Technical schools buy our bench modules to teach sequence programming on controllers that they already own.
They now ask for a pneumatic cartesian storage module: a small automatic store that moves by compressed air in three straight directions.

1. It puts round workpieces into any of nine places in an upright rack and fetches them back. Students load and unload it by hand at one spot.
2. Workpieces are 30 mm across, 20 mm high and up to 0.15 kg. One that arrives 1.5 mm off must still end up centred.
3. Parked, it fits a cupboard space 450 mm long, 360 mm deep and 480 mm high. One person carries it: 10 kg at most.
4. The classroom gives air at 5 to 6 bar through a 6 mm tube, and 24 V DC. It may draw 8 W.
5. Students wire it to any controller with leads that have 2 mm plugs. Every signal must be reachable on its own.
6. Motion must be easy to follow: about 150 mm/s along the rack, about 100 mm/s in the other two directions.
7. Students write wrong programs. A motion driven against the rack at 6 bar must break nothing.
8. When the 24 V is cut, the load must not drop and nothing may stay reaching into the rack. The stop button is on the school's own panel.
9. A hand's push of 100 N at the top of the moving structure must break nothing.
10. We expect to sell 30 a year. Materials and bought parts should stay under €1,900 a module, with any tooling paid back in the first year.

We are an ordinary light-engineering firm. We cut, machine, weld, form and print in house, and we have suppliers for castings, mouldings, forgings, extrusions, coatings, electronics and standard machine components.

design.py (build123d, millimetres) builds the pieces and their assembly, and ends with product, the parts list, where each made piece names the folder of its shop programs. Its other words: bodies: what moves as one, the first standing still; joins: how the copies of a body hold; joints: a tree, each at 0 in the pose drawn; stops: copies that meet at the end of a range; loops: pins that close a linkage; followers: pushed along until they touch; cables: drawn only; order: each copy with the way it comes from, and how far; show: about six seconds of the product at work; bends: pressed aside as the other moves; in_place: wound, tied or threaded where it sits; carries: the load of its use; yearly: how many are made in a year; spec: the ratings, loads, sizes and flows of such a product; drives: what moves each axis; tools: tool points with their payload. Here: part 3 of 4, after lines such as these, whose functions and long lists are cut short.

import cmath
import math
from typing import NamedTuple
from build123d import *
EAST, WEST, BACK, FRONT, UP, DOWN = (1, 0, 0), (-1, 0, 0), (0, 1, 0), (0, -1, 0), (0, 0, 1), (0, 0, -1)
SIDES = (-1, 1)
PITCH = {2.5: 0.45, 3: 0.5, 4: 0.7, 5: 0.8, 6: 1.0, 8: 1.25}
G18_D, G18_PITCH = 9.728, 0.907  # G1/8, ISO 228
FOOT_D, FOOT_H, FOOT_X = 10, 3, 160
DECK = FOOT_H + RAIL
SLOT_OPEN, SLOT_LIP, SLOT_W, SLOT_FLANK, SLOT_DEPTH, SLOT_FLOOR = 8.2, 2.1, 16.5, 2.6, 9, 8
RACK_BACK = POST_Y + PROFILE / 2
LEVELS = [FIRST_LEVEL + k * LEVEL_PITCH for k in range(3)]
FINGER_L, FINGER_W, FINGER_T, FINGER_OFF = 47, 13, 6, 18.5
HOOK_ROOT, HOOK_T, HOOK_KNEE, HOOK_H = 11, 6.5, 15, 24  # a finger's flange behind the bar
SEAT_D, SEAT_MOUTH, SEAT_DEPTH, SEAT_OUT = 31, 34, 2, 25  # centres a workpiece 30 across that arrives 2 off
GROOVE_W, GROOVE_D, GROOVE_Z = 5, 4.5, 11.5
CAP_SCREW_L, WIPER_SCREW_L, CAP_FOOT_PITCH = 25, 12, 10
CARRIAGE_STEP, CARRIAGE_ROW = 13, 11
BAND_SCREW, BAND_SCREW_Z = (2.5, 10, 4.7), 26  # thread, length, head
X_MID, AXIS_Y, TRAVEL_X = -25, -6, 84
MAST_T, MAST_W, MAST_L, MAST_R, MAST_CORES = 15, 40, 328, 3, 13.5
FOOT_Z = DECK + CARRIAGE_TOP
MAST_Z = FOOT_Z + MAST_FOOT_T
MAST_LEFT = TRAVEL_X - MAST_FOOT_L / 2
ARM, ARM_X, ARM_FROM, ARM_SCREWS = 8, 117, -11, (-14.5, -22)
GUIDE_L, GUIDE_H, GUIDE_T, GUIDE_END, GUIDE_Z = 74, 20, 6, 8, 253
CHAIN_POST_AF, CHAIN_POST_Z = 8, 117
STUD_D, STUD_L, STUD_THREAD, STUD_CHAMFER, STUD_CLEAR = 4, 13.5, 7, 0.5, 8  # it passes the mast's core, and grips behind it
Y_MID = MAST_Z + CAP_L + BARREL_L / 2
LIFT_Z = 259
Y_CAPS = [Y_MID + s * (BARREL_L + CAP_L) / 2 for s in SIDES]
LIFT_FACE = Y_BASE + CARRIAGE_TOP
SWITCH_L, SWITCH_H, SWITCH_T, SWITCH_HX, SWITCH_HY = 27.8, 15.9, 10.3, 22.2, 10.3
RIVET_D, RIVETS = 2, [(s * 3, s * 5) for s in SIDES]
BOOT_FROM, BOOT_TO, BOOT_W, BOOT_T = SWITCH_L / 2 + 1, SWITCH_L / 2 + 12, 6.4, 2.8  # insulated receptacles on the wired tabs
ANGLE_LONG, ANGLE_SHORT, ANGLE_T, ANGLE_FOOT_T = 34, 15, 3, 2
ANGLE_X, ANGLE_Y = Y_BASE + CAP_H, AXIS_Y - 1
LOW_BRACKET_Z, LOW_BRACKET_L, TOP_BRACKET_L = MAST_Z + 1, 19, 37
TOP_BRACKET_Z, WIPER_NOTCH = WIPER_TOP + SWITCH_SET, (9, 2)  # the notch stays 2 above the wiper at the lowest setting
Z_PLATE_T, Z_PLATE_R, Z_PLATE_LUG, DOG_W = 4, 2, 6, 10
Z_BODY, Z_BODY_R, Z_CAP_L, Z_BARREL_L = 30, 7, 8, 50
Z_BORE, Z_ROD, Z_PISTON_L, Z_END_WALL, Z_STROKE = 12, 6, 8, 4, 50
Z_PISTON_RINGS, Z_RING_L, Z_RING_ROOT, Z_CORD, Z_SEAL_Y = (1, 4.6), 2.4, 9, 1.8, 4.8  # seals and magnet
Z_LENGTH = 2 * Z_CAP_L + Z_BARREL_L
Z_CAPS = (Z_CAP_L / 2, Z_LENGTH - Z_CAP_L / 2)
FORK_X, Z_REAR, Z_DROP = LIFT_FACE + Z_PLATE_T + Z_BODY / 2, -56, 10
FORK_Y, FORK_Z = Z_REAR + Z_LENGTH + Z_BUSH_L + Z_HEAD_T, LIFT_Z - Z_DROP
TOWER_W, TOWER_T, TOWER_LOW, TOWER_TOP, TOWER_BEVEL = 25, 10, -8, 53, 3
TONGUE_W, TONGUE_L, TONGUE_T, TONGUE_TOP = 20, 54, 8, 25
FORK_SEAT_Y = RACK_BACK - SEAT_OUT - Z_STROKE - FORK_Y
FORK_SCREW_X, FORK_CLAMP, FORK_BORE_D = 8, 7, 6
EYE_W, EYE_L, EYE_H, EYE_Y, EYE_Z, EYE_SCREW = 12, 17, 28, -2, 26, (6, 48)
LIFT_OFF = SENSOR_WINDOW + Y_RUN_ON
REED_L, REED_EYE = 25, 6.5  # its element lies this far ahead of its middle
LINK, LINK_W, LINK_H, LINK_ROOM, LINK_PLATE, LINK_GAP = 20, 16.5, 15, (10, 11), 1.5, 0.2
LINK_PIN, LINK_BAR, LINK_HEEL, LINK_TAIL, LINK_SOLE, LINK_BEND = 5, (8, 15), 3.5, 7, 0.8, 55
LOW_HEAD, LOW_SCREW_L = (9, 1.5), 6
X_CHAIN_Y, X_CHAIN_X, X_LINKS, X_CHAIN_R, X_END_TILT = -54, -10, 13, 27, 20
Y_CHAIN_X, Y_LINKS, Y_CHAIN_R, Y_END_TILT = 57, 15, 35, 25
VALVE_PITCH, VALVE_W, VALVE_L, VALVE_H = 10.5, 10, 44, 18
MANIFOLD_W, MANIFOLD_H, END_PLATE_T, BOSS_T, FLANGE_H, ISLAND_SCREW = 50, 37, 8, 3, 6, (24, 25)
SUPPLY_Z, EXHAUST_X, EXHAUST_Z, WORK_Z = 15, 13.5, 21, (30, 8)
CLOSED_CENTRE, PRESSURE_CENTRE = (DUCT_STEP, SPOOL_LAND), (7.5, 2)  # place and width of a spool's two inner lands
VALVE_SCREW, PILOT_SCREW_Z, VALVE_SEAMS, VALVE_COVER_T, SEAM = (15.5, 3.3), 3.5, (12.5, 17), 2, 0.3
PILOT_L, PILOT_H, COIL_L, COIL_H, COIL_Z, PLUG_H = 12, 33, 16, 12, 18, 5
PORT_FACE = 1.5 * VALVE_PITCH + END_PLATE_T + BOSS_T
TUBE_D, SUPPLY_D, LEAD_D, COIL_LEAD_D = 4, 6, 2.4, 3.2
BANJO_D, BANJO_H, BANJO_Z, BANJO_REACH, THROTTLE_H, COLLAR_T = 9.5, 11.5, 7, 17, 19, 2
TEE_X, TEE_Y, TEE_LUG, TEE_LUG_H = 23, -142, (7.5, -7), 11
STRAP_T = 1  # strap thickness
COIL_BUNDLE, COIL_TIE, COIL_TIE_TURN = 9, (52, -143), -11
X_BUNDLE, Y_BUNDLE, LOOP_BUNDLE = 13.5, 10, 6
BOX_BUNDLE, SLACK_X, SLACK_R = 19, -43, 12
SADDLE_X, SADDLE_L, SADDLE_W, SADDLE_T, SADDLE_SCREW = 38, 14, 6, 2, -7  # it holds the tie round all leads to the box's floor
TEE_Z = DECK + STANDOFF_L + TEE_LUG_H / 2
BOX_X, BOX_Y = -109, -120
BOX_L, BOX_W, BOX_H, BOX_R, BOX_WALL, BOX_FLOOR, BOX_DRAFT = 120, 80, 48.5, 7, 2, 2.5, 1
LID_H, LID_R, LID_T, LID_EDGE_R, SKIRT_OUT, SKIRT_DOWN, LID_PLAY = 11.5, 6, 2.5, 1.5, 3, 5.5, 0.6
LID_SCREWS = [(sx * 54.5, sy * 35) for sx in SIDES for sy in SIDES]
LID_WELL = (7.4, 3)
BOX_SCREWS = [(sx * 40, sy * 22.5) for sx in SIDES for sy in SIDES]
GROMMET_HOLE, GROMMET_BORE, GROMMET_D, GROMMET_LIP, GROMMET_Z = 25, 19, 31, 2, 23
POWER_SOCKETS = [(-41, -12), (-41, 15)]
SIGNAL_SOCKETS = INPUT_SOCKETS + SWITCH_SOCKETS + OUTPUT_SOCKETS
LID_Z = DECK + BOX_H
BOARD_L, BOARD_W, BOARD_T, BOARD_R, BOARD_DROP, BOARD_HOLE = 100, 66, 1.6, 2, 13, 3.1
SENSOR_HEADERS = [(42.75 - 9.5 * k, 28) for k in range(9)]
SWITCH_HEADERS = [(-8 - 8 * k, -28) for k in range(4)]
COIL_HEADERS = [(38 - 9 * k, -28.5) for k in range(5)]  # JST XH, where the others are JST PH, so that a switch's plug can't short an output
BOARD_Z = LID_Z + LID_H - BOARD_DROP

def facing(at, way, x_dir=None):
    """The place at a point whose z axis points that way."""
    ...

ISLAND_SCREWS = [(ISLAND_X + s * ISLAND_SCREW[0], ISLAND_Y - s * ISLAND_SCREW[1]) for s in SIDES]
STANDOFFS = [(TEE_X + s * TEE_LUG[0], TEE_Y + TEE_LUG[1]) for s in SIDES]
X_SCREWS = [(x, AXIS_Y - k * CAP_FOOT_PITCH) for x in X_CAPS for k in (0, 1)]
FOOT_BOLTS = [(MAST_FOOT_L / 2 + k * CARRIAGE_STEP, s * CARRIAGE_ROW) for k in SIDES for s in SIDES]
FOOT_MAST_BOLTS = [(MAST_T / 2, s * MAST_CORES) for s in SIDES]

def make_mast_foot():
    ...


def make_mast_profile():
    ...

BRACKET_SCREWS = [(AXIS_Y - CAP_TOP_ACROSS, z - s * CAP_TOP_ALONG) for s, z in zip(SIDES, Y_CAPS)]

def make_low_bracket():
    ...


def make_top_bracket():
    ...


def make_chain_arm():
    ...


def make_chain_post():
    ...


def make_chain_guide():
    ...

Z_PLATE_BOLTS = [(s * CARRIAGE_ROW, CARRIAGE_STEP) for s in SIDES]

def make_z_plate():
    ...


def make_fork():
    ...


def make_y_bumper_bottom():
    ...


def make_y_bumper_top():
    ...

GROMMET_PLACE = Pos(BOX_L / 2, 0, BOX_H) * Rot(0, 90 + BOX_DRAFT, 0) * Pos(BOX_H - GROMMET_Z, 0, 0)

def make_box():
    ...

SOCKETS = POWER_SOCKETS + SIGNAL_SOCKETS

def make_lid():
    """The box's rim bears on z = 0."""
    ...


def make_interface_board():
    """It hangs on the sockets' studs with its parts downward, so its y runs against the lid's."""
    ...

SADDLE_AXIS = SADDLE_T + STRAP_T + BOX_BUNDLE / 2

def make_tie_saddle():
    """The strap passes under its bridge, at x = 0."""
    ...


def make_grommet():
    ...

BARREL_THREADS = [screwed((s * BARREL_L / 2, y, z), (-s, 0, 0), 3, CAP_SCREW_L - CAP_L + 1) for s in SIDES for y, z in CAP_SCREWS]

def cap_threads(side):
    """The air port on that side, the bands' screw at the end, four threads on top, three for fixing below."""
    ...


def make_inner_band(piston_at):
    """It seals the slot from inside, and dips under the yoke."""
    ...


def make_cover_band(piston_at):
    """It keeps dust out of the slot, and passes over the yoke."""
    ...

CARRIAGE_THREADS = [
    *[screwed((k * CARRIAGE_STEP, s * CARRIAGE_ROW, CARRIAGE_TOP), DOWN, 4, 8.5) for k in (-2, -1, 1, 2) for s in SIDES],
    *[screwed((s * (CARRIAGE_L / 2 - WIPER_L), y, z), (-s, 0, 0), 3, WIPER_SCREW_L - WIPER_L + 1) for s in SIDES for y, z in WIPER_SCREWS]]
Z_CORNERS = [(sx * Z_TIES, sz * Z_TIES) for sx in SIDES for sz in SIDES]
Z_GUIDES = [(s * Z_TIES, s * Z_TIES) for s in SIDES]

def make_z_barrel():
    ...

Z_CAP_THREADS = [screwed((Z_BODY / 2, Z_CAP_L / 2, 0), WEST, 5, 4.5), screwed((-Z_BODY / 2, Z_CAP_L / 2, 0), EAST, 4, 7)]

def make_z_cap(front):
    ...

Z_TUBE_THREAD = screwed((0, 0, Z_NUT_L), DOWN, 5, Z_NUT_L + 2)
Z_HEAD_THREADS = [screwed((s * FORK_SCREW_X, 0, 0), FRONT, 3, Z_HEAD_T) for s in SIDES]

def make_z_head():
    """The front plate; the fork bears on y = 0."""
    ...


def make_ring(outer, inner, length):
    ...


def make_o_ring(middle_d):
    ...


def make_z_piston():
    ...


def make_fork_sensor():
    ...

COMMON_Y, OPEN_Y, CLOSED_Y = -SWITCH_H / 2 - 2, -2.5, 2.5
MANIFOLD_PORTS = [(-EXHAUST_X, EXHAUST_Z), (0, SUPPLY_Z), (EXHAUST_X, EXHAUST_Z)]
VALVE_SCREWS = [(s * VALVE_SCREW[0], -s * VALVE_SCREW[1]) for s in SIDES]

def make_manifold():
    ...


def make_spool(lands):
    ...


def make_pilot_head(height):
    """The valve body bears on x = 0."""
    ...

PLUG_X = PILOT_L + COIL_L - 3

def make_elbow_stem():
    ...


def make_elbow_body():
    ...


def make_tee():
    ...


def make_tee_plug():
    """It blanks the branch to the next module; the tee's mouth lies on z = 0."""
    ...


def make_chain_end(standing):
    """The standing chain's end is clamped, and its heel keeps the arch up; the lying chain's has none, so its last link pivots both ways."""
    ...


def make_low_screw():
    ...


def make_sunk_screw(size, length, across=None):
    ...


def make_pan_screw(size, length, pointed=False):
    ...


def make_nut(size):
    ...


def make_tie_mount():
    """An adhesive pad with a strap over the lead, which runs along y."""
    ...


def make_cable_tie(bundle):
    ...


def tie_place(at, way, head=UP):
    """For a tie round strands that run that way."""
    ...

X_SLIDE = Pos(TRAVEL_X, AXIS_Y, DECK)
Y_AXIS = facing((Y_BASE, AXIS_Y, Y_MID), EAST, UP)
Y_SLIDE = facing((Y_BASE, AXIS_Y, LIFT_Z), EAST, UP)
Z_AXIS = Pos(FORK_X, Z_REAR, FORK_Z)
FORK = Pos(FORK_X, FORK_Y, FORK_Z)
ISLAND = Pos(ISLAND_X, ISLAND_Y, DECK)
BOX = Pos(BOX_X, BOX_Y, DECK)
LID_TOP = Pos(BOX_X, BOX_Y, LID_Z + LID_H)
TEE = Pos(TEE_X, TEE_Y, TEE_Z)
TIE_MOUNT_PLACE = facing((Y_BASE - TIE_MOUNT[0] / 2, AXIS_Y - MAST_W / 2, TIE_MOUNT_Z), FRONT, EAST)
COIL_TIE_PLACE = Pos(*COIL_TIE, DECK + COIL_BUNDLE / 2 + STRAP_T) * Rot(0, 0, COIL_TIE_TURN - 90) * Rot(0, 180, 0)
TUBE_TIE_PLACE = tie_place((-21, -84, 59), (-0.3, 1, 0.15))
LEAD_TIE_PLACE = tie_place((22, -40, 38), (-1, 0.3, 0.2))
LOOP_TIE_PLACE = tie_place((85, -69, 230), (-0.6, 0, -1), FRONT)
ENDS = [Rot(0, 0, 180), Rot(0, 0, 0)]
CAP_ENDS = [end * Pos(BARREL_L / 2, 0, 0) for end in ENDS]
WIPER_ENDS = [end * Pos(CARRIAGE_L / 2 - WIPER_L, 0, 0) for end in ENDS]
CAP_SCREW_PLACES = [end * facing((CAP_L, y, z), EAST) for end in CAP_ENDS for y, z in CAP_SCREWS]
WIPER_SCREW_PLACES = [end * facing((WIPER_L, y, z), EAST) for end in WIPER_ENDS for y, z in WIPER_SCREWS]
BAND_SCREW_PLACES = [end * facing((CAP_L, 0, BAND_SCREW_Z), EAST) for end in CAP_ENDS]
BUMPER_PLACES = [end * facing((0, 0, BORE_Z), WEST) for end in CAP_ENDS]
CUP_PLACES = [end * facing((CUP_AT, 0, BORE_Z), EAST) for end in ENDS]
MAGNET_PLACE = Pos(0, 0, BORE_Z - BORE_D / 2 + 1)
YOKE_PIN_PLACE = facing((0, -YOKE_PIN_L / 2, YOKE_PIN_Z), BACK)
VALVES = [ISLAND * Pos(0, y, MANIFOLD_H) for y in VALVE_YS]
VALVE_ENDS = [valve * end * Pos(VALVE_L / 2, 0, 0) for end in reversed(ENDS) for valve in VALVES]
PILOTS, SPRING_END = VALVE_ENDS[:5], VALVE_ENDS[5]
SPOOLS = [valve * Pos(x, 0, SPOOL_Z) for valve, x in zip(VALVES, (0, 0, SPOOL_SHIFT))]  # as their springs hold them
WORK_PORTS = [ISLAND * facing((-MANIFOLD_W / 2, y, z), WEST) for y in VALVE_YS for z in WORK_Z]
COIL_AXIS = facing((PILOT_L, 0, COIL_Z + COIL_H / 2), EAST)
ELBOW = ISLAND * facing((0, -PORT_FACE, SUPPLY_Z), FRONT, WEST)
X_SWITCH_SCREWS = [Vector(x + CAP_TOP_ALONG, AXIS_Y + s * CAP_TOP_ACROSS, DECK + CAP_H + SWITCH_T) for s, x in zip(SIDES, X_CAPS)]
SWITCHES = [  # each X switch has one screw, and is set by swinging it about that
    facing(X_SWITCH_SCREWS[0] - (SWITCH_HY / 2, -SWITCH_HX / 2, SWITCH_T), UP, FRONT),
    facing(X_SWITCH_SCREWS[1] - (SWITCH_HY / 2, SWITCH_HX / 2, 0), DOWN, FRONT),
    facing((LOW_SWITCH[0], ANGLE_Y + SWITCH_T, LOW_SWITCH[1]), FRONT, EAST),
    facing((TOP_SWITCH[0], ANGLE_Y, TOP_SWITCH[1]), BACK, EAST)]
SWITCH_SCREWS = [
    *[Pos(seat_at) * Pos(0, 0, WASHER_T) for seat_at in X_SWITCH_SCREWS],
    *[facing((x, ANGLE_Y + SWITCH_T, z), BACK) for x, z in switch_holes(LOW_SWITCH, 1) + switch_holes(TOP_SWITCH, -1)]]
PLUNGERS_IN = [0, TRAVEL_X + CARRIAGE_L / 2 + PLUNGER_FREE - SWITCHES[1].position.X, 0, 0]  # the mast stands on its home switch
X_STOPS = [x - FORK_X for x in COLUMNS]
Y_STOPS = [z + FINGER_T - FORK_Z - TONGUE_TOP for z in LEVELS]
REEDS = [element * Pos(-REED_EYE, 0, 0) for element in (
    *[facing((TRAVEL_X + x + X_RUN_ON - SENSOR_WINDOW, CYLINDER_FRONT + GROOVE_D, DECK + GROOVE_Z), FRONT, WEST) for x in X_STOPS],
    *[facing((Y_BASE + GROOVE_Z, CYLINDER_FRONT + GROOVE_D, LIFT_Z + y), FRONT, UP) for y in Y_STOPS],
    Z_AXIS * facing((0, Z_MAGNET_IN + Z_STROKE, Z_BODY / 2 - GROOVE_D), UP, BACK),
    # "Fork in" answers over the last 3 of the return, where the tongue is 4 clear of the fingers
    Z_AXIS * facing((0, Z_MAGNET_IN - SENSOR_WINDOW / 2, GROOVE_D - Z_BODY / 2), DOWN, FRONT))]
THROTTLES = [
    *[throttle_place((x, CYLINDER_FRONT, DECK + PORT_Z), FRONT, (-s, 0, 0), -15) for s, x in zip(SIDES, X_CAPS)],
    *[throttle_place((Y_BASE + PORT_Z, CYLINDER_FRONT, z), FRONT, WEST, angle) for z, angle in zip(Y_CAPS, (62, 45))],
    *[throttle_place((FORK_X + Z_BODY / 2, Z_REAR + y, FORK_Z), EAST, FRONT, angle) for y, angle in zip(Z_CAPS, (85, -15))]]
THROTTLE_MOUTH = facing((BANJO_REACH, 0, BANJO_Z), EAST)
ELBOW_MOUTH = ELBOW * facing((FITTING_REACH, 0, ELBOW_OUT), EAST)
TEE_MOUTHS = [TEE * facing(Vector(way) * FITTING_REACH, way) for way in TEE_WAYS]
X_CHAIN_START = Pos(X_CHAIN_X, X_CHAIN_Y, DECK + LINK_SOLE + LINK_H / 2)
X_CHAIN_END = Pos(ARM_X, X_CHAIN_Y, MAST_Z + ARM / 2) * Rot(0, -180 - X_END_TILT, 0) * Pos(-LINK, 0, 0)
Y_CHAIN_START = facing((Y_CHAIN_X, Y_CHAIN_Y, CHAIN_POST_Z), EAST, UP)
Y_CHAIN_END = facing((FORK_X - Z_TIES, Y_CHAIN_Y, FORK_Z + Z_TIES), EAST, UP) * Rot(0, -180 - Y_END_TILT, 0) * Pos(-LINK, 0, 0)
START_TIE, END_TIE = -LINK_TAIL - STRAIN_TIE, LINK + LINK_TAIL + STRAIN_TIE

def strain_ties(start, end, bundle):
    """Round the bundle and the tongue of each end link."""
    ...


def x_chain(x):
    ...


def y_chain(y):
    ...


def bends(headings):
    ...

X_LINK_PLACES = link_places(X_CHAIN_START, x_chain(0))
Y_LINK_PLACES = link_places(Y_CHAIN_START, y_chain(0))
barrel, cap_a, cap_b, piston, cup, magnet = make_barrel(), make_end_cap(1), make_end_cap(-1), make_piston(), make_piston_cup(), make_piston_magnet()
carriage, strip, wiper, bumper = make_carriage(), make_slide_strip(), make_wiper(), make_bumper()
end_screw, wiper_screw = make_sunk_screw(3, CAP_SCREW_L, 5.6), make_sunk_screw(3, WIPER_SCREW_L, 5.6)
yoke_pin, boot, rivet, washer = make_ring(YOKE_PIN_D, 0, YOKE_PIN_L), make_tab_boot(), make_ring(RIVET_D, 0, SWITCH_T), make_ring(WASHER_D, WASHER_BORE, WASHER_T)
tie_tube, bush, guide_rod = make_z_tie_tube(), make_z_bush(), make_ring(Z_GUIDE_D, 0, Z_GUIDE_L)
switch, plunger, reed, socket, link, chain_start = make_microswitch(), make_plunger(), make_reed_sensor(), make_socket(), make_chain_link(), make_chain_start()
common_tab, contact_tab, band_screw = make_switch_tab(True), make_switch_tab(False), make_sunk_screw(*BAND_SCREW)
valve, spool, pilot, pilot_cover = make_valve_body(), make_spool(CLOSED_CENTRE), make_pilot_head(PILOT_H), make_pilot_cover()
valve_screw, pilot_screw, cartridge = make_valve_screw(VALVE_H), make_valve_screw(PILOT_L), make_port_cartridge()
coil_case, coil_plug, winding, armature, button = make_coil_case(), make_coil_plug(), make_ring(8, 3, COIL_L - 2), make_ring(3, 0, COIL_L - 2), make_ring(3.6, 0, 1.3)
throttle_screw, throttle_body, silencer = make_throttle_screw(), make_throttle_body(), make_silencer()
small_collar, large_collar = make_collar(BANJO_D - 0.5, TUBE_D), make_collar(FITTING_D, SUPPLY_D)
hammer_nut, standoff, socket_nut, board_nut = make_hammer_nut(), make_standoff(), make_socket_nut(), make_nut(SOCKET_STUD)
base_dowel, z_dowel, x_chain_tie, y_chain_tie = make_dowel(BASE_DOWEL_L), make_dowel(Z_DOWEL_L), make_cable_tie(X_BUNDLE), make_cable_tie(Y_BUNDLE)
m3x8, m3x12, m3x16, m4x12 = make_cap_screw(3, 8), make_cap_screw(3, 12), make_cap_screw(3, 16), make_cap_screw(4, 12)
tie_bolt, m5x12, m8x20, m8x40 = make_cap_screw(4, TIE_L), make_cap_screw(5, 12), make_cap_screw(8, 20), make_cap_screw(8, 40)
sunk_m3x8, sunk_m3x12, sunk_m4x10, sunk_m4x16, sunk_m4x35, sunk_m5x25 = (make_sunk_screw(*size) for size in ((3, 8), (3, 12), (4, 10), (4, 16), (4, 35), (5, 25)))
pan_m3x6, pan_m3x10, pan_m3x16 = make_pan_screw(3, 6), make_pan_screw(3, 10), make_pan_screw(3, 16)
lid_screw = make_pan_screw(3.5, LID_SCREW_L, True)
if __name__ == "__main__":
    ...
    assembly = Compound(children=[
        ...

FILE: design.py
        *[X_SLIDE * place * wiper_screw for place in WIPER_SCREW_PLACES],  # X wiper screw
        *[facing((x, y, FOOT_H), DOWN) * sunk_m4x35 for x, y in X_SCREWS],  # X fixing screw
        Pos(MAST_LEFT, AXIS_Y, FOOT_Z) * make_mast_foot(),  # Mast foot-1
        *[Pos(MAST_LEFT + x, AXIS_Y + y, MAST_Z) * sunk_m4x16 for x, y in FOOT_BOLTS],  # Foot screw
        Pos(MAST_LEFT + MAST_T / 2, AXIS_Y, MAST_Z) * make_mast_profile(),  # Mast profile-1
        *[facing((MAST_LEFT + x, AXIS_Y + y, FOOT_Z), DOWN) * sunk_m5x25 for x, y in FOOT_MAST_BOLTS],  # Mast screw
        Pos(ARM_X, ARM_FROM, MAST_Z + ARM / 2) * make_chain_arm(),  # Chain arm-1
        *[facing((ARM_X, y, FOOT_Z), DOWN) * sunk_m3x12 for y in ARM_SCREWS],  # Arm screw
        facing((Y_CHAIN_X, AXIS_Y - MAST_W / 2, CHAIN_POST_Z), FRONT, EAST) * make_chain_post(),  # Chain post-1
        Pos(MAST_LEFT, AXIS_Y, GUIDE_Z) * make_chain_guide(),  # Chain guide-1
        facing((MAST_LEFT + SLOT_LIP, AXIS_Y, GUIDE_Z), WEST, UP) * hammer_nut,  # Hammer nut-9
        facing((MAST_LEFT - GUIDE_T, AXIS_Y, GUIDE_Z), WEST) * m5x12,  # Guide screw-1
        TIE_MOUNT_PLACE * make_tie_mount(),  # Tie mount-1
        Y_AXIS * barrel,  # Y barrel-1
        Y_AXIS * CAP_ENDS[0] * cap_b,  # Y cap bottom-1
        Y_AXIS * CAP_ENDS[1] * cap_a,  # Y cap top-1
        *[Y_AXIS * place * end_screw for place in CAP_SCREW_PLACES],  # Y cap screw
        *[Y_AXIS * place * band_screw for place in BAND_SCREW_PLACES],  # Y band screw
        Y_AXIS * BUMPER_PLACES[0] * make_y_bumper_bottom(),  # Y bumper bottom-1
        Y_AXIS * BUMPER_PLACES[1] * make_y_bumper_top(),  # Y bumper top-1
        Y_AXIS * make_inner_band(LIFT_Z - Y_MID),  # Y sealing band-1
        Y_AXIS * make_cover_band(LIFT_Z - Y_MID),  # Y cover band-1
        Y_SLIDE * piston,  # Y piston-1
        *[Y_SLIDE * place * cup for place in CUP_PLACES],  # Y piston cup
        Y_SLIDE * MAGNET_PLACE * magnet,  # Y magnet-1
        Y_SLIDE * carriage,  # Y carriage-1
        Y_SLIDE * YOKE_PIN_PLACE * yoke_pin,  # Y yoke pin-1
        *[Y_SLIDE * end * strip for end in ENDS],  # Y slide strip
        *[Y_SLIDE * place * wiper for place in WIPER_ENDS],  # Y wiper
        *[Y_SLIDE * place * wiper_screw for place in WIPER_SCREW_PLACES],  # Y wiper screw
        *[facing((MAST_LEFT + SLOT_DEPTH, AXIS_Y, z), WEST) * m4x12 for z in Y_CAPS],  # Y fixing screw
        facing((ANGLE_X, ANGLE_Y, LOW_BRACKET_Z + LOW_BRACKET_L), DOWN, EAST) * make_low_bracket(),  # Low bracket-1
        facing((ANGLE_X, ANGLE_Y, TOP_BRACKET_Z + TOP_BRACKET_L), DOWN, EAST) * make_top_bracket(),  # Top bracket-1
        *[facing((ANGLE_X + ANGLE_FOOT_T, y, z), EAST) * m3x8 for y, z in BRACKET_SCREWS],  # Bracket screw
        *[place * switch for place in SWITCHES],  # Microswitch
        *[place * Pos(0, -pressed, 0) * plunger for place, pressed in zip(SWITCHES, PLUNGERS_IN)],  # Switch plunger
        *[place * Pos(x, y, 0) * rivet for place in SWITCHES for x, y in RIVETS],  # Switch rivet
        *[place * Pos(0, COMMON_Y, 0) * common_tab for place in SWITCHES],  # Common tab
        *[place * Pos(0, y, 0) * contact_tab for place in SWITCHES for y in (OPEN_Y, CLOSED_Y)],  # Contact tab
        *[place * Pos(0, y, 0) * boot for place in SWITCHES for y in (COMMON_Y, OPEN_Y)],  # Tab boot
        *[Pos(seat_at) * washer for seat_at in X_SWITCH_SCREWS],  # Switch washer
        *[place * m3x16 for place in SWITCH_SCREWS],  # Switch screw
        *[place * reed for place in REEDS],  # Magnetic sensor
        facing((LIFT_FACE, AXIS_Y, LIFT_Z), EAST, BACK) * make_z_plate(),  # Z plate-1
        *[facing((LIFT_FACE + Z_PLATE_T, AXIS_Y, LIFT_Z + s * CARRIAGE_STEP), WEST) * z_dowel for s in SIDES],  # Z plate dowel
        *[facing((LIFT_FACE + Z_PLATE_T, AXIS_Y + y, LIFT_Z + z), EAST) * m4x12 for y, z in Z_PLATE_BOLTS],  # Z plate screw
        *[facing((LIFT_FACE, Z_REAR + y, FORK_Z), WEST) * sunk_m4x10 for y in Z_CAPS],  # Z fixing screw
        Z_AXIS * make_z_cap(False),  # Z rear cap-1
        Z_AXIS * Pos(0, Z_CAP_L, 0) * make_z_barrel(),  # Z barrel-1
        Z_AXIS * Pos(0, Z_LENGTH - Z_CAP_L, 0) * make_z_cap(True),  # Z front cap-1
        *[Z_AXIS * facing((x, 0, z), FRONT) * tie_tube for x, z in Z_CORNERS],  # Z tie tube
        *[Z_AXIS * facing((x, Z_LENGTH, z), BACK) * bush for x, z in Z_GUIDES],  # Z guide bush
        Z_AXIS * facing((0, Z_LENGTH - Z_CAP_L + Z_SEAL_Y, 0), BACK) * make_o_ring((Z_ROD + Z_RING_ROOT) / 2),  # Z rod seal-1
        Z_AXIS * facing((0, Z_END_WALL, 0), BACK) * make_z_piston(),  # Z piston-1
        Z_AXIS * facing((0, Z_END_WALL + Z_PISTON_RINGS[0], 0), BACK) * make_o_ring((Z_BORE + Z_RING_ROOT) / 2),  # Z piston seal-1
        Z_AXIS * facing((0, Z_END_WALL + Z_PISTON_RINGS[1], 0), BACK) * make_ring(Z_BORE - 0.4, Z_RING_ROOT, Z_RING_L),  # Z magnet-1
        FORK * facing((0, 0, 0), FRONT) * make_ring(Z_ROD, 0, FORK_Y - Z_REAR - Z_END_WALL),  # Z rod-1
        *[FORK * facing((x, 0, z), FRONT) * guide_rod for x, z in Z_GUIDES],  # Z guide rod
        FORK * make_z_head(),  # Z front plate-1
        FORK * make_fork(),  # Fork-1
        *[FORK * facing((s * FORK_SCREW_X, FORK_CLAMP, 0), BACK) * m3x12 for s in SIDES],  # Fork screw
        FORK * make_fork_sensor(),  # Fork sensor-1
        FORK * facing((-TOWER_W / 2, *EYE_SCREW), WEST) * make_pan_screw(3, 35),  # Sensor screw-1
        FORK * facing((TOWER_W / 2, *EYE_SCREW), EAST) * make_nut(3),  # Sensor nut-1
        *[place * throttle_screw for place in THROTTLES],  # Throttle screw
        *[place * throttle_body for place in THROTTLES],  # Throttle body
        *[place * THROTTLE_MOUTH * small_collar for place in THROTTLES],  # Throttle collar
        X_CHAIN_START * chain_start,  # Chain start-1
        Y_CHAIN_START * chain_start,  # Chain start-2
        *[place * link for place in X_LINK_PLACES + Y_LINK_PLACES],  # Chain link
        X_CHAIN_END * make_chain_end(False),  # Chain end-1
        Y_CHAIN_END * make_chain_end(True),  # Lift chain end-1
        X_CHAIN_START * Pos(0, 0, -LINK_ROOM[1] / 2) * make_sunk_screw(3, 6),  # Chain deck screw-1
        X_CHAIN_END * facing((LINK, LINK_ROOM[0] / 2, 0), FRONT) * sunk_m3x8,  # Chain screw-1
        Y_CHAIN_START * facing((0, -LINK_ROOM[0] / 2, 0), BACK) * sunk_m3x8,  # Chain screw-2
        Y_CHAIN_END * facing((LINK, -LINK_ROOM[0] / 2 - LOW_HEAD[1], 0), BACK) * make_low_screw(),  # Lift chain screw-1
        *[place * x_chain_tie for place in strain_ties(X_CHAIN_START, X_CHAIN_END, X_BUNDLE)],  # X chain tie
        *[place * y_chain_tie for place in strain_ties(Y_CHAIN_START, Y_CHAIN_END, Y_BUNDLE)],  # Y chain tie
        ISLAND * make_manifold(),  # Manifold-1
        *[place * valve for place in VALVES],  # Valve body
        *[place * spool for place in SPOOLS[::2]],  # Valve spool
        SPOOLS[1] * make_spool(PRESSURE_CENTRE),  # Travel spool-1
        *[place * cartridge for place in WORK_PORTS],  # Port cartridge
        *[place * small_collar for place in WORK_PORTS],  # Port collar
        *[place * Pos(x, y, VALVE_H) * valve_screw for place in VALVES for x, y in VALVE_SCREWS],  # Valve screw
        *[place * pilot for place in PILOTS],  # Pilot head
        SPRING_END * make_pilot_head(VALVE_H),  # Spring cap-1
        *[place * facing((PILOT_L, 0, PILOT_SCREW_Z), EAST) * pilot_screw for place in VALVE_ENDS],  # Pilot screw
        *[place * pilot_cover for place in PILOTS],  # Pilot cover
        *[place * Pos(PILOT_L - 4, 0, PILOT_H) * button for place in PILOTS],  # Override button
        *[place * coil_case for place in PILOTS],  # Coil case
        *[place * COIL_AXIS * winding for place in PILOTS],  # Coil winding
        *[place * COIL_AXIS * armature for place in PILOTS],  # Coil armature
        *[place * coil_plug for place in PILOTS],  # Coil plug
        *[Pos(x, y, DECK + FLANGE_H) * pan_m3x10 for x, y in ISLAND_SCREWS],  # Island screw
        *[ISLAND * facing((s * EXHAUST_X, -PORT_FACE, EXHAUST_Z), FRONT) * silencer for s in SIDES],  # Silencer
        ELBOW * make_elbow_stem(),  # Elbow stem-1
        ELBOW * make_elbow_body(),  # Elbow body-1
        ELBOW_MOUTH * large_collar,  # Elbow collar-1
        *[Pos(x, y, DECK) * standoff for x, y in STANDOFFS],  # Standoff
        TEE * make_tee(),  # Supply tee-1
        *[place * large_collar for place in TEE_MOUTHS],  # Tee collar
        TEE_MOUTHS[0] * make_tee_plug(),  # Tee plug-1
        *[Pos(x, y, TEE_Z + TEE_LUG_H / 2) * pan_m3x16 for x, y in STANDOFFS],  # Tee screw
        COIL_TIE_PLACE * make_cable_tie(COIL_BUNDLE),  # Cable tie-1
        TUBE_TIE_PLACE * make_cable_tie(2 * TUBE_D),  # Tube tie-1
        LEAD_TIE_PLACE * make_cable_tie(2 * LEAD_D),  # Lead tie-1
        LOOP_TIE_PLACE * make_cable_tie(LOOP_BUNDLE),  # Loop tie-1
        BOX * make_box(),  # Box-1

        *[BOX * Pos(x, y, BOX_FLOOR) * pan_m3x6 for x, y in BOX_SCREWS],  # Box screw
        BOX * GROMMET_PLACE * make_grommet(),  # Grommet-1
        BOX * Pos(SADDLE_X, 0, BOX_FLOOR) * make_tie_saddle(),  # Tie saddle-1
        BOX * Pos(SADDLE_X + SADDLE_SCREW, 0, BOX_FLOOR + SADDLE_T) * make_pan_screw(3, 8),  # Saddle screw-1
        BOX * tie_place((SADDLE_X, 0, BOX_FLOOR + SADDLE_AXIS), EAST) * make_cable_tie(BOX_BUNDLE),  # Relief tie-1
        Pos(BOX_X, BOX_Y, LID_Z) * make_lid(),  # Lid-1
        *[LID_TOP * Pos(x, y, -LID_WELL[1]) * lid_screw for x, y in LID_SCREWS],  # Lid screw
        LID_TOP * Pos(POWER_SOCKETS[0]) * socket,  # Socket red-1
        LID_TOP * Pos(POWER_SOCKETS[1]) * socket,  # Socket black-1
        *[LID_TOP * Pos(x, y, 0) * socket for x, y in SIGNAL_SOCKETS],  # Socket blue
        *[LID_TOP * facing((x, y, -LID_T), DOWN) * socket_nut for x, y in SOCKETS],  # Socket nut
        facing((BOX_X, BOX_Y, BOARD_Z), DOWN, EAST) * make_interface_board(),  # Interface board-1
        *[facing((BOX_X + x, BOX_Y + y, BOARD_Z - BOARD_T), DOWN) * board_nut for x, y in SOCKETS],  # Board nut
    ])


# ---------------------------------------------------------------- product

def named(piece, *numbers):
    return [f"{piece}-{n}" for n in numbers or (1,)]


def span(piece, last, first=1):
    return named(piece, *range(first, last + 1))


def threads(holes):
    return [{"male": False, "d": h.tap, "pitch": PITCH[h.tap], "from": h.at, "to": Vector(h.at) + Vector(h.along) * h.tap_depth} for h in holes]


def stud(d, pitch, length):
    return [{"male": True, "d": d, "pitch": pitch, "from": [0, 0, 0], "to": [0, 0, -length]}]


def made(folder, material, finish, **more):
    return {"folder": folder, "material": material, "finish": finish, **more}


def bought(name, material, finish, grams, **more):
    return {"bought": name, "material": material, "finish": finish, "grams": grams, **more}


ANODISED, BLACK, GREY, GREEN = "aluminium", "#232425 plastic", "#b4b5b3 plastic", "#2f9a4e plastic"
X_UNIT = "rodless air cylinder 16 x 220, ports right, magnetic piston, 120 N at 6 bar"
Y_UNIT = "rodless air cylinder 16 x 220, ports left, magnetic piston, 120 N at 6 bar"
Z_UNIT = "guided air cylinder 12 x 50, hardened rods, magnetic piston, 68 N at 6 bar"
VALVE_UNIT = "pneumatic solenoid valve island, 10 mm, 5/3 closed middle, 5/3 pressure middle and 5/2, push-in ports 4 mm, 24 V DC 0.4 W"
SWITCH_UNIT = "snap-action microswitch V3, end plunger, 5 A 250 V, side tabs 4.8"
THROTTLE_UNIT = "banjo exhaust throttle M5, push-in 4 mm tube, 10 bar"
ELBOW_UNIT = "push-in elbow G1/8, 6 mm tube, compact, 10 bar"
TEE_UNIT = "push-in tee, 6 mm tube, with fixing lugs, 10 bar"
CHAIN_UNIT = "drag chain 10 x 11, pitch 20, end links with strain relief"


def rodless_pieces(axis, unit, caps):
    return {
        f"{axis} barrel": bought(unit, "aluminium", ANODISED, 420, threads=threads(BARREL_THREADS)),
        **{f"{axis} cap {end}": bought(unit, "aluminium", "black paint", 34, threads=threads(cap_threads(side))) for end, side in caps},
        f"{axis} cap screw": bought(unit, "mild steel", "zinc steel", 1.5, threads=stud(3, PITCH[3], CAP_SCREW_L)),
        f"{axis} band screw": bought(unit, "mild steel", "zinc steel", 0.4, threads=stud(BAND_SCREW[0], PITCH[BAND_SCREW[0]], BAND_SCREW[1])),
        f"{axis} sealing band": bought(unit, "TPU", "white plastic", 2, flexible=True),
        f"{axis} cover band": bought(unit, "stainless steel", "stainless steel", 4, flexible=True),
        f"{axis} piston": bought(unit, "aluminium", "aluminium", 34),
        f"{axis} piston cup": bought(unit, "rubber NBR", "black rubber", 0.5),
        f"{axis} magnet": bought(unit, "neodymium", "nickel", 1.4),
        f"{axis} carriage": bought(unit, "aluminium", ANODISED, 62, threads=threads(CARRIAGE_THREADS)),
        f"{axis} yoke pin": bought(unit, "hardened shaft steel", "steel", 3.7),
        f"{axis} slide strip": bought(unit, "acetal (POM)", "white plastic", 1.5),
        f"{axis} wiper": bought(unit, "acetal (POM)", BLACK, 3.5),
        f"{axis} wiper screw": bought(unit, "mild steel", "zinc steel", 0.7, threads=stud(3, PITCH[3], WIPER_SCREW_L))}


def rodless_moving(axis):
    return [*named(f"{axis} piston"), *span(f"{axis} piston cup", 2), *named(f"{axis} magnet"), *named(f"{axis} carriage"), *named(f"{axis} yoke pin"),
            *span(f"{axis} slide strip", 2), *span(f"{axis} wiper", 2), *span(f"{axis} wiper screw", 4)]


X_FIXED = ["X barrel-1", "X cap left-1", "X cap right-1", *span("X cap screw", 8), *span("X band screw", 2), *span("X bumper", 2), "X sealing band-1", "X cover band-1"]
Y_FIXED = ["Y barrel-1", "Y cap bottom-1", "Y cap top-1", *span("Y cap screw", 8), *span("Y band screw", 2), "Y bumper bottom-1", "Y bumper top-1", "Y sealing band-1", "Y cover band-1"]
Z_FIXED = ["Z rear cap-1", "Z barrel-1", "Z front cap-1", *span("Z tie tube", 4), *span("Z guide bush", 2), "Z rod seal-1"]
Z_MOVING = ["Z piston-1", "Z piston seal-1", "Z magnet-1", "Z rod-1", *span("Z guide rod", 2), "Z front plate-1"]
SPOOL_COPIES = ["Valve spool-1", "Travel spool-1", "Valve spool-2"]
ISLAND_COPIES = ["Manifold-1", *span("Valve body", 3), *SPOOL_COPIES, "Spring cap-1",
                 *[c for piece in ("Valve screw", "Pilot screw", "Port cartridge", "Port collar") for c in span(piece, 6)],
                 *[c for piece in ("Pilot head", "Pilot cover", "Override button", "Coil case", "Coil winding", "Coil armature", "Coil plug") for c in span(piece, 5)]]
SOCKET_COPIES = ["Socket red-1", "Socket black-1", *span("Socket blue", 18)]
X_LINK_BODIES = [f"x link {k + 1}" for k in range(X_LINKS)]
Y_LINK_BODIES = [f"y link {k + 1}" for k in range(Y_LINKS)]
LINK_COPIES = span("Chain link", X_LINKS + Y_LINKS)
TIES = {"Cable tie": 1, "Relief tie": 1, "Tube tie": 1, "Lead tie": 1, "Loop tie": 1, "X chain tie": 2, "Y chain tie": 2}
SWITCH_NAMES = ["left end", "right end", "bottom end", "top end"]
SPOOL_NAMES, VALVE_JOINTS = ([f"{axis} {part}" for axis in ("lift", "travel", "reach")] for part in ("spool", "valve"))


def throttle(*numbers):
    return [c for piece in ("Throttle screw", "Throttle body", "Throttle collar") for c in named(piece, *numbers)]


def switch_parts(n):
    return [f"Common tab-{n}", *named("Contact tab", 2 * n - 1, 2 * n), *named("Switch rivet", 2 * n - 1, 2 * n)]


def heading(place, way):
    return (place * Pos(way)).position - place.position


def chain_joints(bodies, first, places, headings):
    return [{"name": f"{body} pin", "type": "hinge", "on": parent, "moves": body, "at": place.position, "axis": heading(place, FRONT), "range": [-bend, LINK_BEND - bend], "limp": True}
            for parent, body, place, bend in zip([first] + bodies, bodies, places, bends(headings))]


def put(copies, way, travel):
    return {"put": [copies] if isinstance(copies, str) else copies, "from": way, "travel": travel}


def shelf_steps(level):
    fingers = span("Finger left", 3 * level + 3, 3 * level + 1) + span("Finger right", 3 * level + 3, 3 * level + 1)
    return [{"group": f"shelf {level + 1}", "steps": [{"put": named("Shelf bar", level + 1)}, put(fingers, DOWN, HOOK_H + 5), put(span("Finger screw", 6 * level + 6, 6 * level + 1), BACK, 20)]},
            put(f"@shelf {level + 1}", BACK, 90), put(span("Shelf screw", 2 * level + 2, 2 * level + 1), BACK, 40)]


def sleeve_steps(end, way, first):
    """A cap of the lift cylinder takes its stop sleeve, and goes back on."""
    return [{"group": f"{end} cap", "steps": [{"put": named(f"Y cap {end}")}, put(named(f"Y bumper {end}"), -Vector(way), 10)]},
            put(f"@{end} cap", way, 35), put(span("Y cap screw", 4 * first, 4 * first - 3) + named("Y band screw", first), way, 30)]


def pose(x, y):
    """Both carriages there, with the chains rolled after them."""
    now, drawn = bends(x_chain(x)) + bends(y_chain(y)), bends(x_chain(0)) + bends(y_chain(0))
    return {"x": x, "y": y, **{f"{body} pin": a - b for body, a, b in zip(X_LINK_BODIES + Y_LINK_BODIES, now, drawn)}}


def travel(start, end):
    """A straight move in strides of a twelfth of a second, at the throttled speed."""
    strides = math.ceil(12 * max(abs(end[0] - start[0]) / X_SPEED, abs(end[1] - start[1]) / Y_SPEED))
    return [{"move": pose(*(a + (b - a) * k / strides for a, b in zip(start, end))), "seconds": 1 / 12, "steady": True} for k in range(1, strides + 1)]


def handle(start, end):
    """The lift passes the level and stops beyond it. Then the fork goes in, rises or sinks back past the fingers, and comes out."""
    return [*travel(end, start), {"move": {"z": Z_STROKE}, "seconds": Z_STROKE / Z_SPEED}, *travel(start, end), {"move": {"z": 0}, "seconds": Z_STROKE / Z_SPEED}]


X_SPEED, Y_SPEED, Z_SPEED = 150, 100, 100
LIFT_PEAK, HAND = 120, 100  # N
FINGER_TIP = (RACK_BACK - FINGER_L + 2, LEVELS[2] + FINGER_T)
FORK_SEAT = (FORK_X, FORK_Y + FORK_SEAT_Y, FORK_Z + TONGUE_TOP - SEAT_DEPTH)
FETCH = [(X_STOPS[2], Y_STOPS[2] + s * LIFT_OFF) for s in SIDES]
STORE = [(X_STOPS[0], Y_STOPS[0] - s * LIFT_OFF) for s in SIDES]

# ---------------------------------------------------------------- tubes and leads

RED_TUBE, PALE_TUBE, GREY_LEAD, BLACK_LEAD = "#d3111f plastic", "#dcdcdc plastic", "#8f908b plastic", "#18191a plastic"
WIRE_D = 1.1


def on(body, *points):
    return [(body, Vector(p), None) for p in points]


def at(body, place, point=(0, 0, 0), way=UP):
    return [(body, (place * Pos(point)).position, heading(place, way))]


def headed(points):
    """Points that have no heading take it from their neighbours."""
    steps = [(b[1] - a[1]).normalized() for a, b in zip(points, points[1:])]
    return [(body, p, way or (before + after).normalized()) for (body, p, way), before, after in zip(points, steps[:1] + steps, steps + steps[-1:])]


def beside(spine, lane):
    """One strand of a bundle, to the left of its spine and above it."""
    lefts = [(body, p, way, Vector(UP).cross(way).normalized()) for body, p, way in headed(spine)]
    return [(body, p + left * lane[0] + way.cross(left) * lane[1], way) for body, p, way, left in lefts]


def cable(d, finish, points):
    return {"d": d, "finish": finish, "through": headed(points)}


def in_links(bodies, places, lane):
    return [p for body, place in zip(bodies, places) for p in at(body, place, (sum(LINK_BAR) / 2, *lane), EAST)]


def through_x_chain(lane):
    return (at("frame", X_CHAIN_START, (START_TIE, *lane), EAST) + in_links(X_LINK_BODIES, X_LINK_PLACES, lane)
            + at("mast", X_CHAIN_END, (END_TIE, *lane), EAST) + at("mast", Pos(92, X_CHAIN_Y + lane[0], 76 - lane[1]), way=WEST))


def through_y_chain(lane):
    """At both ends the tie draws the strands onto the tongue."""
    return (at("mast", Y_CHAIN_START, (START_TIE, lane[0], lane[1] - LINK_PLATE), EAST) + in_links(Y_LINK_BODIES, Y_LINK_PLACES, lane)
            + at("lift", Y_CHAIN_END, (END_TIE, lane[0], lane[1] + LINK_PLATE), EAST))


def through_tie(body, place, lane, way=BACK):
    return at(body, place, (lane[0], 0, lane[1]), way)


def from_valve(valve, port):
    return at("frame", WORK_PORTS[2 * valve + port], (0, 0, COLLAR_T))


def into_throttle(body, k):
    return at(body, THROTTLES[k] * THROTTLE_MOUTH, (0, 0, COLLAR_T), DOWN)


def into_reed(body, k):
    return at(body, REEDS[k], (-REED_L / 2, 0, GROOVE_D / 2), EAST)


GROMMET_STEP = 3.3
GROMMET_LANES = sorted(((GROMMET_STEP * (i + j / 2), GROMMET_STEP * j * math.sqrt(3) / 2) for i in range(-2, 3) for j in range(-2, 3) if abs(i + j) < 3), key=sum)
CHAIN_LANES = [(-3.6, -0.3), (0, -0.9), (3.6, -0.3), (-1.8, 1.5), (1.8, 1.5), (0, 3.7), (-3.6, 3.5), (3.6, 3.5)]
TUBE_LANES = [(-2.3, -3.4), (2.3, -3.4)]
LIFT_LANES, LIFT_TUBE_LANE = [(2.6, 0.7), (-2.6, 0.7), (0, 2.4)], (0, -2)
LOOP_LANES, DECK_LANES = [(1.3, -0.9), (-1.3, -0.9), (0, 1.5)], [(-0.8, -0.9), (0.8, 0.9)]
COIL_LANES = [(lane.real, lane.imag) for lane in (cmath.rect((COIL_BUNDLE - COIL_LEAD_D) / 2 - 0.1, math.radians(162 + 72 * k)) for k in range(5))]


def from_board(header, lane):
    """From a header under the board, round a loop that lets the lid be lifted off, under the saddle's tie and out through the grommet."""
    side, y, z = math.copysign(SLACK_R, header[1]), lane[0], BOX_FLOOR + SADDLE_AXIS + STRAP_T + lane[1]
    down = [((header[0] - SLACK_R, y + 2 * side, z), WEST)] if header[0] - 2 * SLACK_R > SLACK_X else []
    loop = [((SLACK_X, y + 2 * side, z), WEST), ((SLACK_X - SLACK_R, y + side, z), FRONT if side > 0 else BACK), *[((x, y, z), EAST) for x in (SLACK_X, SADDLE_X)]]
    out = [((x, y, GROMMET_Z + lane[1]), EAST) for x in (BOX_L / 2 - BOX_WALL - GROMMET_LIP, BOX_L / 2 + GROMMET_LIP)]
    return at("frame", Pos(BOX_X, BOX_Y, BOARD_Z - BOARD_T), (*header, 0), DOWN) + [p for point, way in down + loop + out for p in at("frame", BOX, point, way)]


def grey_start(k):
    lane = GROMMET_LANES[-1 - k]
    return from_board((SENSOR_HEADERS + SWITCH_HEADERS)[k], lane) + at("frame", Pos(-26 - lane[0], -98, 50 + lane[1]), way=BACK)


def grey_to_mast(k, lane):
    return grey_start(k) + at("frame", Pos(-33 - lane[0], -70, 43 + lane[1]), way=BACK) + through_x_chain(lane)


def lift_lead(k, *loop):
    """The reach unit's three leads pass both chains and the tie below the cylinder."""
    return (grey_to_mast(6 + k, CHAIN_LANES[3 + k]) + on("mast", (70, -62 - LIFT_LANES[k][0], 83)) + through_y_chain(LIFT_LANES[k])
            + through_tie("lift", LOOP_TIE_PLACE, LOOP_LANES[k]) + on("lift", *loop))


def level_lead(k):
    sensor, x = REEDS[3 + k].position.Z, 65 + 2.5 * k
    down = on("mast", (x, -44, 122)) if k else []
    return grey_to_mast(3 + k, CHAIN_LANES[k]) + on("mast", (x + 4, -50, 86)) + down + on("mast", (x + 3, -31, sensor - 32)) + into_reed("mast", 3 + k)


def switch_lead(k, body, route):
    """The sheath ends short of the switch; its two wires go on to the receptacles on the common and the normally open tab."""
    fork = at(body, SWITCHES[k], (BOOT_TO + 5, (COMMON_Y + OPEN_Y) / 2, SWITCH_T / 2), WEST)
    return [cable(LEAD_D, GREY_LEAD, route + fork),
            *[cable(WIRE_D, colour, fork + at(body, SWITCHES[k], (BOOT_TO, y, SWITCH_T / 2), WEST))
              for colour, y in (("#b5614a plastic", COMMON_Y), ("#2f7fb5 plastic", OPEN_Y))]]


COIL_LEAD_Z = DECK + COIL_BUNDLE / 2 + 0.3
COIL_SPINE = (on("frame", (-26, -130, 47), (0, -138, COIL_LEAD_Z + 1), (20, -138, COIL_LEAD_Z)) + at("frame", COIL_TIE_PLACE, way=BACK)
              + on("frame", *[(x, y, COIL_LEAD_Z) for x, y in ((80, -151), (112, -156), (144, -153))], (166, -141, 43)))


def coil_lead(k):
    """The sheath ends beside the coil; its two wires arch over into the plug."""
    y = PILOTS[k].position.Y
    fork = at("frame", PILOTS[k], (PLUG_X + 10, 0, COIL_Z + COIL_H + PLUG_H), UP)
    spine = beside(COIL_SPINE, COIL_LANES[k])
    route = spine + on("frame", (178, -124 + 5 * k, 57), (179, y + 1, 82)) if k < 3 else spine[:3] + on("frame", (48, -131 + 3 * (k - 3), 44), (62, y, 66))
    return [cable(COIL_LEAD_D, BLACK_LEAD, from_board(COIL_HEADERS[k], GROMMET_LANES[k]) + route + fork),
            *[cable(WIRE_D, colour, fork + at("frame", PILOTS[k], (PLUG_X + 5, s, COIL_Z + COIL_H + PLUG_H + 5), WEST)
                    + at("frame", PILOTS[k], (PLUG_X, 1.5 * s, COIL_Z + COIL_H + PLUG_H), DOWN)) for s, colour in zip(SIDES, (RED_TUBE, BLACK_LEAD))]]


TUBES = [
    cable(SUPPLY_D, PALE_TUBE, at("frame", TEE_MOUTHS[1], (0, 0, COLLAR_T)) + at("frame", ELBOW_MOUTH, (0, 0, COLLAR_T), DOWN)),
    cable(TUBE_D, RED_TUBE, from_valve(1, 1) + on("frame", (45, -118, 42), (14, -121, 48), (-11, -108, 55)) + through_tie("frame", TUBE_TIE_PLACE, (TUBE_D / 2, 0))
          + on("frame", (-43, -52, 58), (-76, -34, 52), (-125, -33, 44)) + into_throttle("frame", 0)),
    cable(TUBE_D, RED_TUBE, from_valve(1, 0) + on("frame", (40, -109, 48), (7, -109, 50), (-10, -100, 55)) + through_tie("frame", TUBE_TIE_PLACE, (-TUBE_D / 2, 0))
          + on("frame", (-16, -66, 63), (0, -49, 62), (29, -36, 56), (75, -33, 45)) + into_throttle("frame", 1)),
    cable(TUBE_D, RED_TUBE, from_valve(0, 1) + on("frame", (55, -124, 42), (15, -120, 43), (-12, -113, 47), (-19, -98, 70), (-11, -88, 94), (2, -82, 120), (23, -82, 139), (43, -82, 137),
                                                  (49, -82, 117), (58, -82, 100), (77, -82, 107), (100, -82, 127), (148, -72, 135), (172, -52, 126), (170, -42, 106))
          + on("mast", (146, -42, 96), (117, -41, 94), (90, -43, 87), (62, -53, 83), (46, -50, 102), (45, -45, 123), (57, -35, 129)) + into_throttle("mast", 2)),
    cable(TUBE_D, RED_TUBE, from_valve(0, 0) + on("frame", (42, -123, 66), (4, -126, 85), (-42, -127, 114), (-78, -123, 139), (-110, -115, 174), (-135, -96, 250))
          + on("mast", (-83, -60, 388), (-9, -40, 430), (35, -32, 431)) + into_throttle("mast", 3)),
    # The reach valve's spring opens its lower port, which feeds the front cap and draws the fork in; its coil opens the upper one, to the rear cap
    cable(TUBE_D, RED_TUBE, from_valve(2, 0) + on("frame", (55, -104, 56), (15, -108, 45), (-22, -102, 40), (-40, -76, 38)) + through_x_chain(TUBE_LANES[1])
          + on("mast", (70, -52, 92), (63, -54, 128))
          + [p for k, off in ((3, 2), (6, 4), (9, -1), (11, -11), (13, -7)) for p in on(Y_LINK_BODIES[k], (Y_LINK_PLACES[k] * Pos(LINK / 2, -14, off)).position)]
          + into_throttle("lift", 4)),
    cable(TUBE_D, RED_TUBE, from_valve(2, 1) + on("frame", (55, -100, 39), (15, -103, 41), (-18, -96, 39), (-35, -74, 37.5)) + through_x_chain(TUBE_LANES[0])
          + on("mast", (70, -62, 82)) + through_y_chain(LIFT_TUBE_LANE)
          + on("lift", (97, -70, 228), (96, -72, 208), (114, -74, 196), (138, -68, 211), (145, -50, 233)) + into_throttle("lift", 5))]

LEADS = [
    cable(LEAD_D, GREY_LEAD, grey_start(0) + on("frame", (-36, -72, 42), (-50, -48, 38), (-68, -28, 42)) + into_reed("frame", 0)),
    cable(LEAD_D, GREY_LEAD, grey_start(1) + on("frame", (-28, -68, 54), (-4, -46, 54), (-1, -30, 48)) + into_reed("frame", 1)),
    cable(LEAD_D, GREY_LEAD, grey_start(2) + on("frame", (-38, -68, 50), (-26, -44, 48), (0, -36, 43)) + through_tie("frame", LEAD_TIE_PLACE, DECK_LANES[0], FRONT)
          + on("frame", (56, -40, 36), (70, -29, 39)) + into_reed("frame", 2)),
    *[cable(LEAD_D, GREY_LEAD, level_lead(k)) for k in range(3)],
    cable(LEAD_D, GREY_LEAD, lift_lead(0, (88, -75, 215), (106, -81, 222), (123, -81, 243), (130, -68, 265), (123, -48, 270), (FORK_X, -32, 264)) + into_reed("lift", 6)),
    cable(LEAD_D, GREY_LEAD, lift_lead(1, (85, -64, 215), (98, -56, 214), (112, -42, 222), (FORK_X, -24, 222), (FORK_X, -17, 229)) + into_reed("lift", 7)),
    cable(LEAD_D + 0.4, BLACK_LEAD, lift_lead(2, (80, -67, 207), (69, -64, 212), (72, -59, 242), (84, -56, 262), (100, -48, 272), (FORK_X - 2, -30, 271))
          + at("fork", FORK, (0, EYE_Y, EYE_Z + 3), BACK)),
    *switch_lead(0, "frame", grey_start(9) + on("frame", (-36, -78, 40), (-62, -70, 35), (-130, -71, 35.5), (-176, -71, 37.5), (-197, -60, 50), (-192, -50, 64))),
    *switch_lead(1, "frame", grey_start(10) + on("frame", (-40, -70, 40), (-28, -44, 38), (0, -36, 39)) + through_tie("frame", LEAD_TIE_PLACE, DECK_LANES[1], FRONT)
                 + on("frame", (50, -43, 35), (90, -42, 35.5), (130, -42, 37), (152, -42, 44), (147, -43, 60))),
    *switch_lead(2, "mast", grey_to_mast(11, CHAIN_LANES[7]) + on("mast", (80, -44, 80), (92, -36, 88), (118, -31, 93), (145, -22, 90), (153, -9, 85))),
    *switch_lead(3, "mast", grey_to_mast(12, CHAIN_LANES[6]) + on("mast", (68, -54, 90), (63, -49, 125), (56, -50, 200), (54, -50, 252), (42, -50, 269), (25, -46, 276), (26, -38, 309), (44, -33, 342))
                 + [p for z in (-4, 4) for p in at("mast", TIE_MOUNT_PLACE, (0, z, 4), BACK)]
                 + on("mast", (57, -29, 404), (70, -19, 419), (100, -12, 423), (128, -6, 411), (148, -3, 394))),
    *[strand for k in range(5) for strand in coil_lead(k)]]


product = {
    "name": "Pneumatic cartesian storage training module",
    "yearly": 30,
    "pieces": {
        "Base front": made("base_front", "aluminium 6063-T6", ANODISED),
        "Base rear": made("base_rear", "aluminium 6063-T6", ANODISED),
        "Post": made("post", "aluminium 6063-T6", ANODISED),
        "Beam": made("beam", "aluminium 6063-T6", ANODISED),
        "Shelf bar": made("shelf_bar", "aluminium 6061-T6", "#2c2e2f paint"),
        "Finger left": made("finger_left", "PA12", "#45484a plastic"),
        "Finger right": made("finger_right", "PA12", "#45484a plastic"),
        "Mast foot": made("mast_foot", "aluminium 6061-T6", ANODISED),
        "Mast profile": made("mast_profile", "aluminium 6063-T6", ANODISED),
        "Low bracket": made("low_bracket", "aluminium 6061-T6", "aluminium"),
        "Top bracket": made("top_bracket", "aluminium 6061-T6", "aluminium"),
        "Chain arm": made("chain_arm", "aluminium 6061-T6", "aluminium"),
        "Chain post": made("chain_post", "free-cutting steel 11SMnPb30", "zinc steel", threads=[{"male": True, "d": STUD_D, "pitch": PITCH[STUD_D], "from": [0, 0, STUD_THREAD - STUD_L], "to": [0, 0, -STUD_L]}]),
        "Chain guide": made("chain_guide", "aluminium 6061-T6", "#3a3c3e paint"),
        "Z plate": made("z_plate", "aluminium 5052-H32", "#2c2e2f paint"),
        "Fork": made("fork", "PETG", "#f08a12 plastic"),
        "Y bumper bottom": made("y_bumper_bottom", "acetal (POM)", "white plastic"),
        "Y bumper top": made("y_bumper_top", "acetal (POM)", "white plastic"),
        "Interface board": made("interface_board", "FR4", "green plastic"),
        **rodless_pieces("X", X_UNIT, (("left", 1), ("right", -1))),
        **rodless_pieces("Y", Y_UNIT, (("bottom", -1), ("top", 1))),
        "X bumper": bought(X_UNIT, "acetal (POM)", "white plastic", 0.4),
        "Z rear cap": bought(Z_UNIT, "aluminium", "black paint", 14, threads=threads(Z_CAP_THREADS)),
        "Z front cap": bought(Z_UNIT, "aluminium", "black paint", 14, threads=threads(Z_CAP_THREADS)),
        "Z barrel": bought(Z_UNIT, "aluminium", ANODISED, 67),
        "Z tie tube": bought(Z_UNIT, "brass", "nickel", 10.7, threads=threads([Z_TUBE_THREAD])),
        "Z guide bush": bought(Z_UNIT, "brass", "brass", 1.4),
        "Z rod seal": bought(Z_UNIT, "rubber NBR", "black rubber", 0.1),
        "Z piston": bought(Z_UNIT, "aluminium", "aluminium", 1.3),
        "Z piston seal": bought(Z_UNIT, "rubber NBR", "black rubber", 0.1),
        "Z magnet": bought(Z_UNIT, "neodymium", "nickel", 0.6),
        "Z rod": bought(Z_UNIT, "hardened shaft steel", "chrome", 16),
        "Z guide rod": bought(Z_UNIT, "hardened shaft steel", "chrome", 11),
        "Z front plate": bought(Z_UNIT, "aluminium", ANODISED, 12, threads=threads(Z_HEAD_THREADS)),
        "Manifold": bought(VALVE_UNIT, "aluminium", "black paint", 230, threads=[
            {"male": False, "d": G18_D, "pitch": G18_PITCH, "from": [x, -PORT_FACE, z], "to": [x, 7 - PORT_FACE, z]} for x, z in MANIFOLD_PORTS]),
        "Valve body": bought(VALVE_UNIT, "aluminium", "#38393a paint", 19),
        "Valve spool": bought(VALVE_UNIT, "aluminium", "aluminium", 0.8),
        "Travel spool": bought(VALVE_UNIT, "aluminium", "aluminium", 0.7),
        "Port cartridge": bought(VALVE_UNIT, "brass", "nickel", 1.8),
        "Port collar": bought(VALVE_UNIT, "acetal (POM)", GREEN, 0.2),
        "Valve screw": bought(VALVE_UNIT, "mild steel", "zinc steel", 0.4),
        "Pilot screw": bought(VALVE_UNIT, "mild steel", "zinc steel", 0.3),
        "Pilot head": bought(VALVE_UNIT, "PA6-GF30", BLACK, 5),
        "Spring cap": bought(VALVE_UNIT, "PA6-GF30", BLACK, 3),
        "Pilot cover": bought(VALVE_UNIT, "stainless steel", "stainless steel", 1),
        "Override button": bought(VALVE_UNIT, "acetal (POM)", GREEN, 0.1),
        "Coil case": bought(VALVE_UNIT, "PA6-GF30", BLACK, 2),
        "Coil winding": bought(VALVE_UNIT, "copper", "copper", 4),
        "Coil armature": bought(VALVE_UNIT, "mild steel", "steel", 0.8),
        "Coil plug": bought(VALVE_UNIT, "PC", "#4d4334 plastic", 0.8),
        "Throttle screw": bought(THROTTLE_UNIT, "brass", "nickel", 5, threads=stud(5, PITCH[5], 4)),
        "Throttle body": bought(THROTTLE_UNIT, "PBT", GREY, 1.6),
        "Throttle collar": bought(THROTTLE_UNIT, "acetal (POM)", GREEN, 0.2),
        "Elbow stem": bought(ELBOW_UNIT, "brass", "nickel", 8, threads=stud(G18_D, G18_PITCH, 6)),
        "Elbow body": bought(ELBOW_UNIT, "PBT", GREY, 3),
        "Elbow collar": bought(ELBOW_UNIT, "acetal (POM)", GREEN, 0.3),
        "Supply tee": bought(TEE_UNIT, "PBT", GREY, 7),
        "Tee collar": bought(TEE_UNIT, "acetal (POM)", GREEN, 0.3),
        "Tee plug": bought("blanking plug for a 6 mm push-in fitting, 10 bar", "PBT", BLACK, 0.9),
        "Silencer": bought("flat sintered silencer G1/8", "brass", "brass", 7, threads=stud(G18_D, G18_PITCH, 6)),
        "Microswitch": bought(SWITCH_UNIT, "PBT", BLACK, 5.1),
        "Switch plunger": bought(SWITCH_UNIT, "PBT", "red plastic", 0.1),
        "Common tab": bought(SWITCH_UNIT, "brass", "brass", 0.5),
        "Contact tab": bought(SWITCH_UNIT, "brass", "brass", 0.25),
        "Switch rivet": bought(SWITCH_UNIT, "brass", "nickel", 0.2),
        "Tab boot": bought("insulated push-on receptacle 4.8 x 0.5, 6 A", "brass", BLACK, 0.5),
        "Magnetic sensor": bought("magnetic cylinder sensor with groove clamp, PNP, 24 V DC 10 mA", "PA6", BLACK, 3),
        "Fork sensor": bought("diffuse photoelectric sensor, PNP, 24 V DC 25 mA", "PBT", "#a9abad plastic", 15),
        "Chain start": bought(CHAIN_UNIT, "PA6-GF30", BLACK, 3),
        "Chain link": bought(CHAIN_UNIT, "PA6-GF30", BLACK, 2.5),
        "Chain end": bought(CHAIN_UNIT, "PA6-GF30", BLACK, 3),
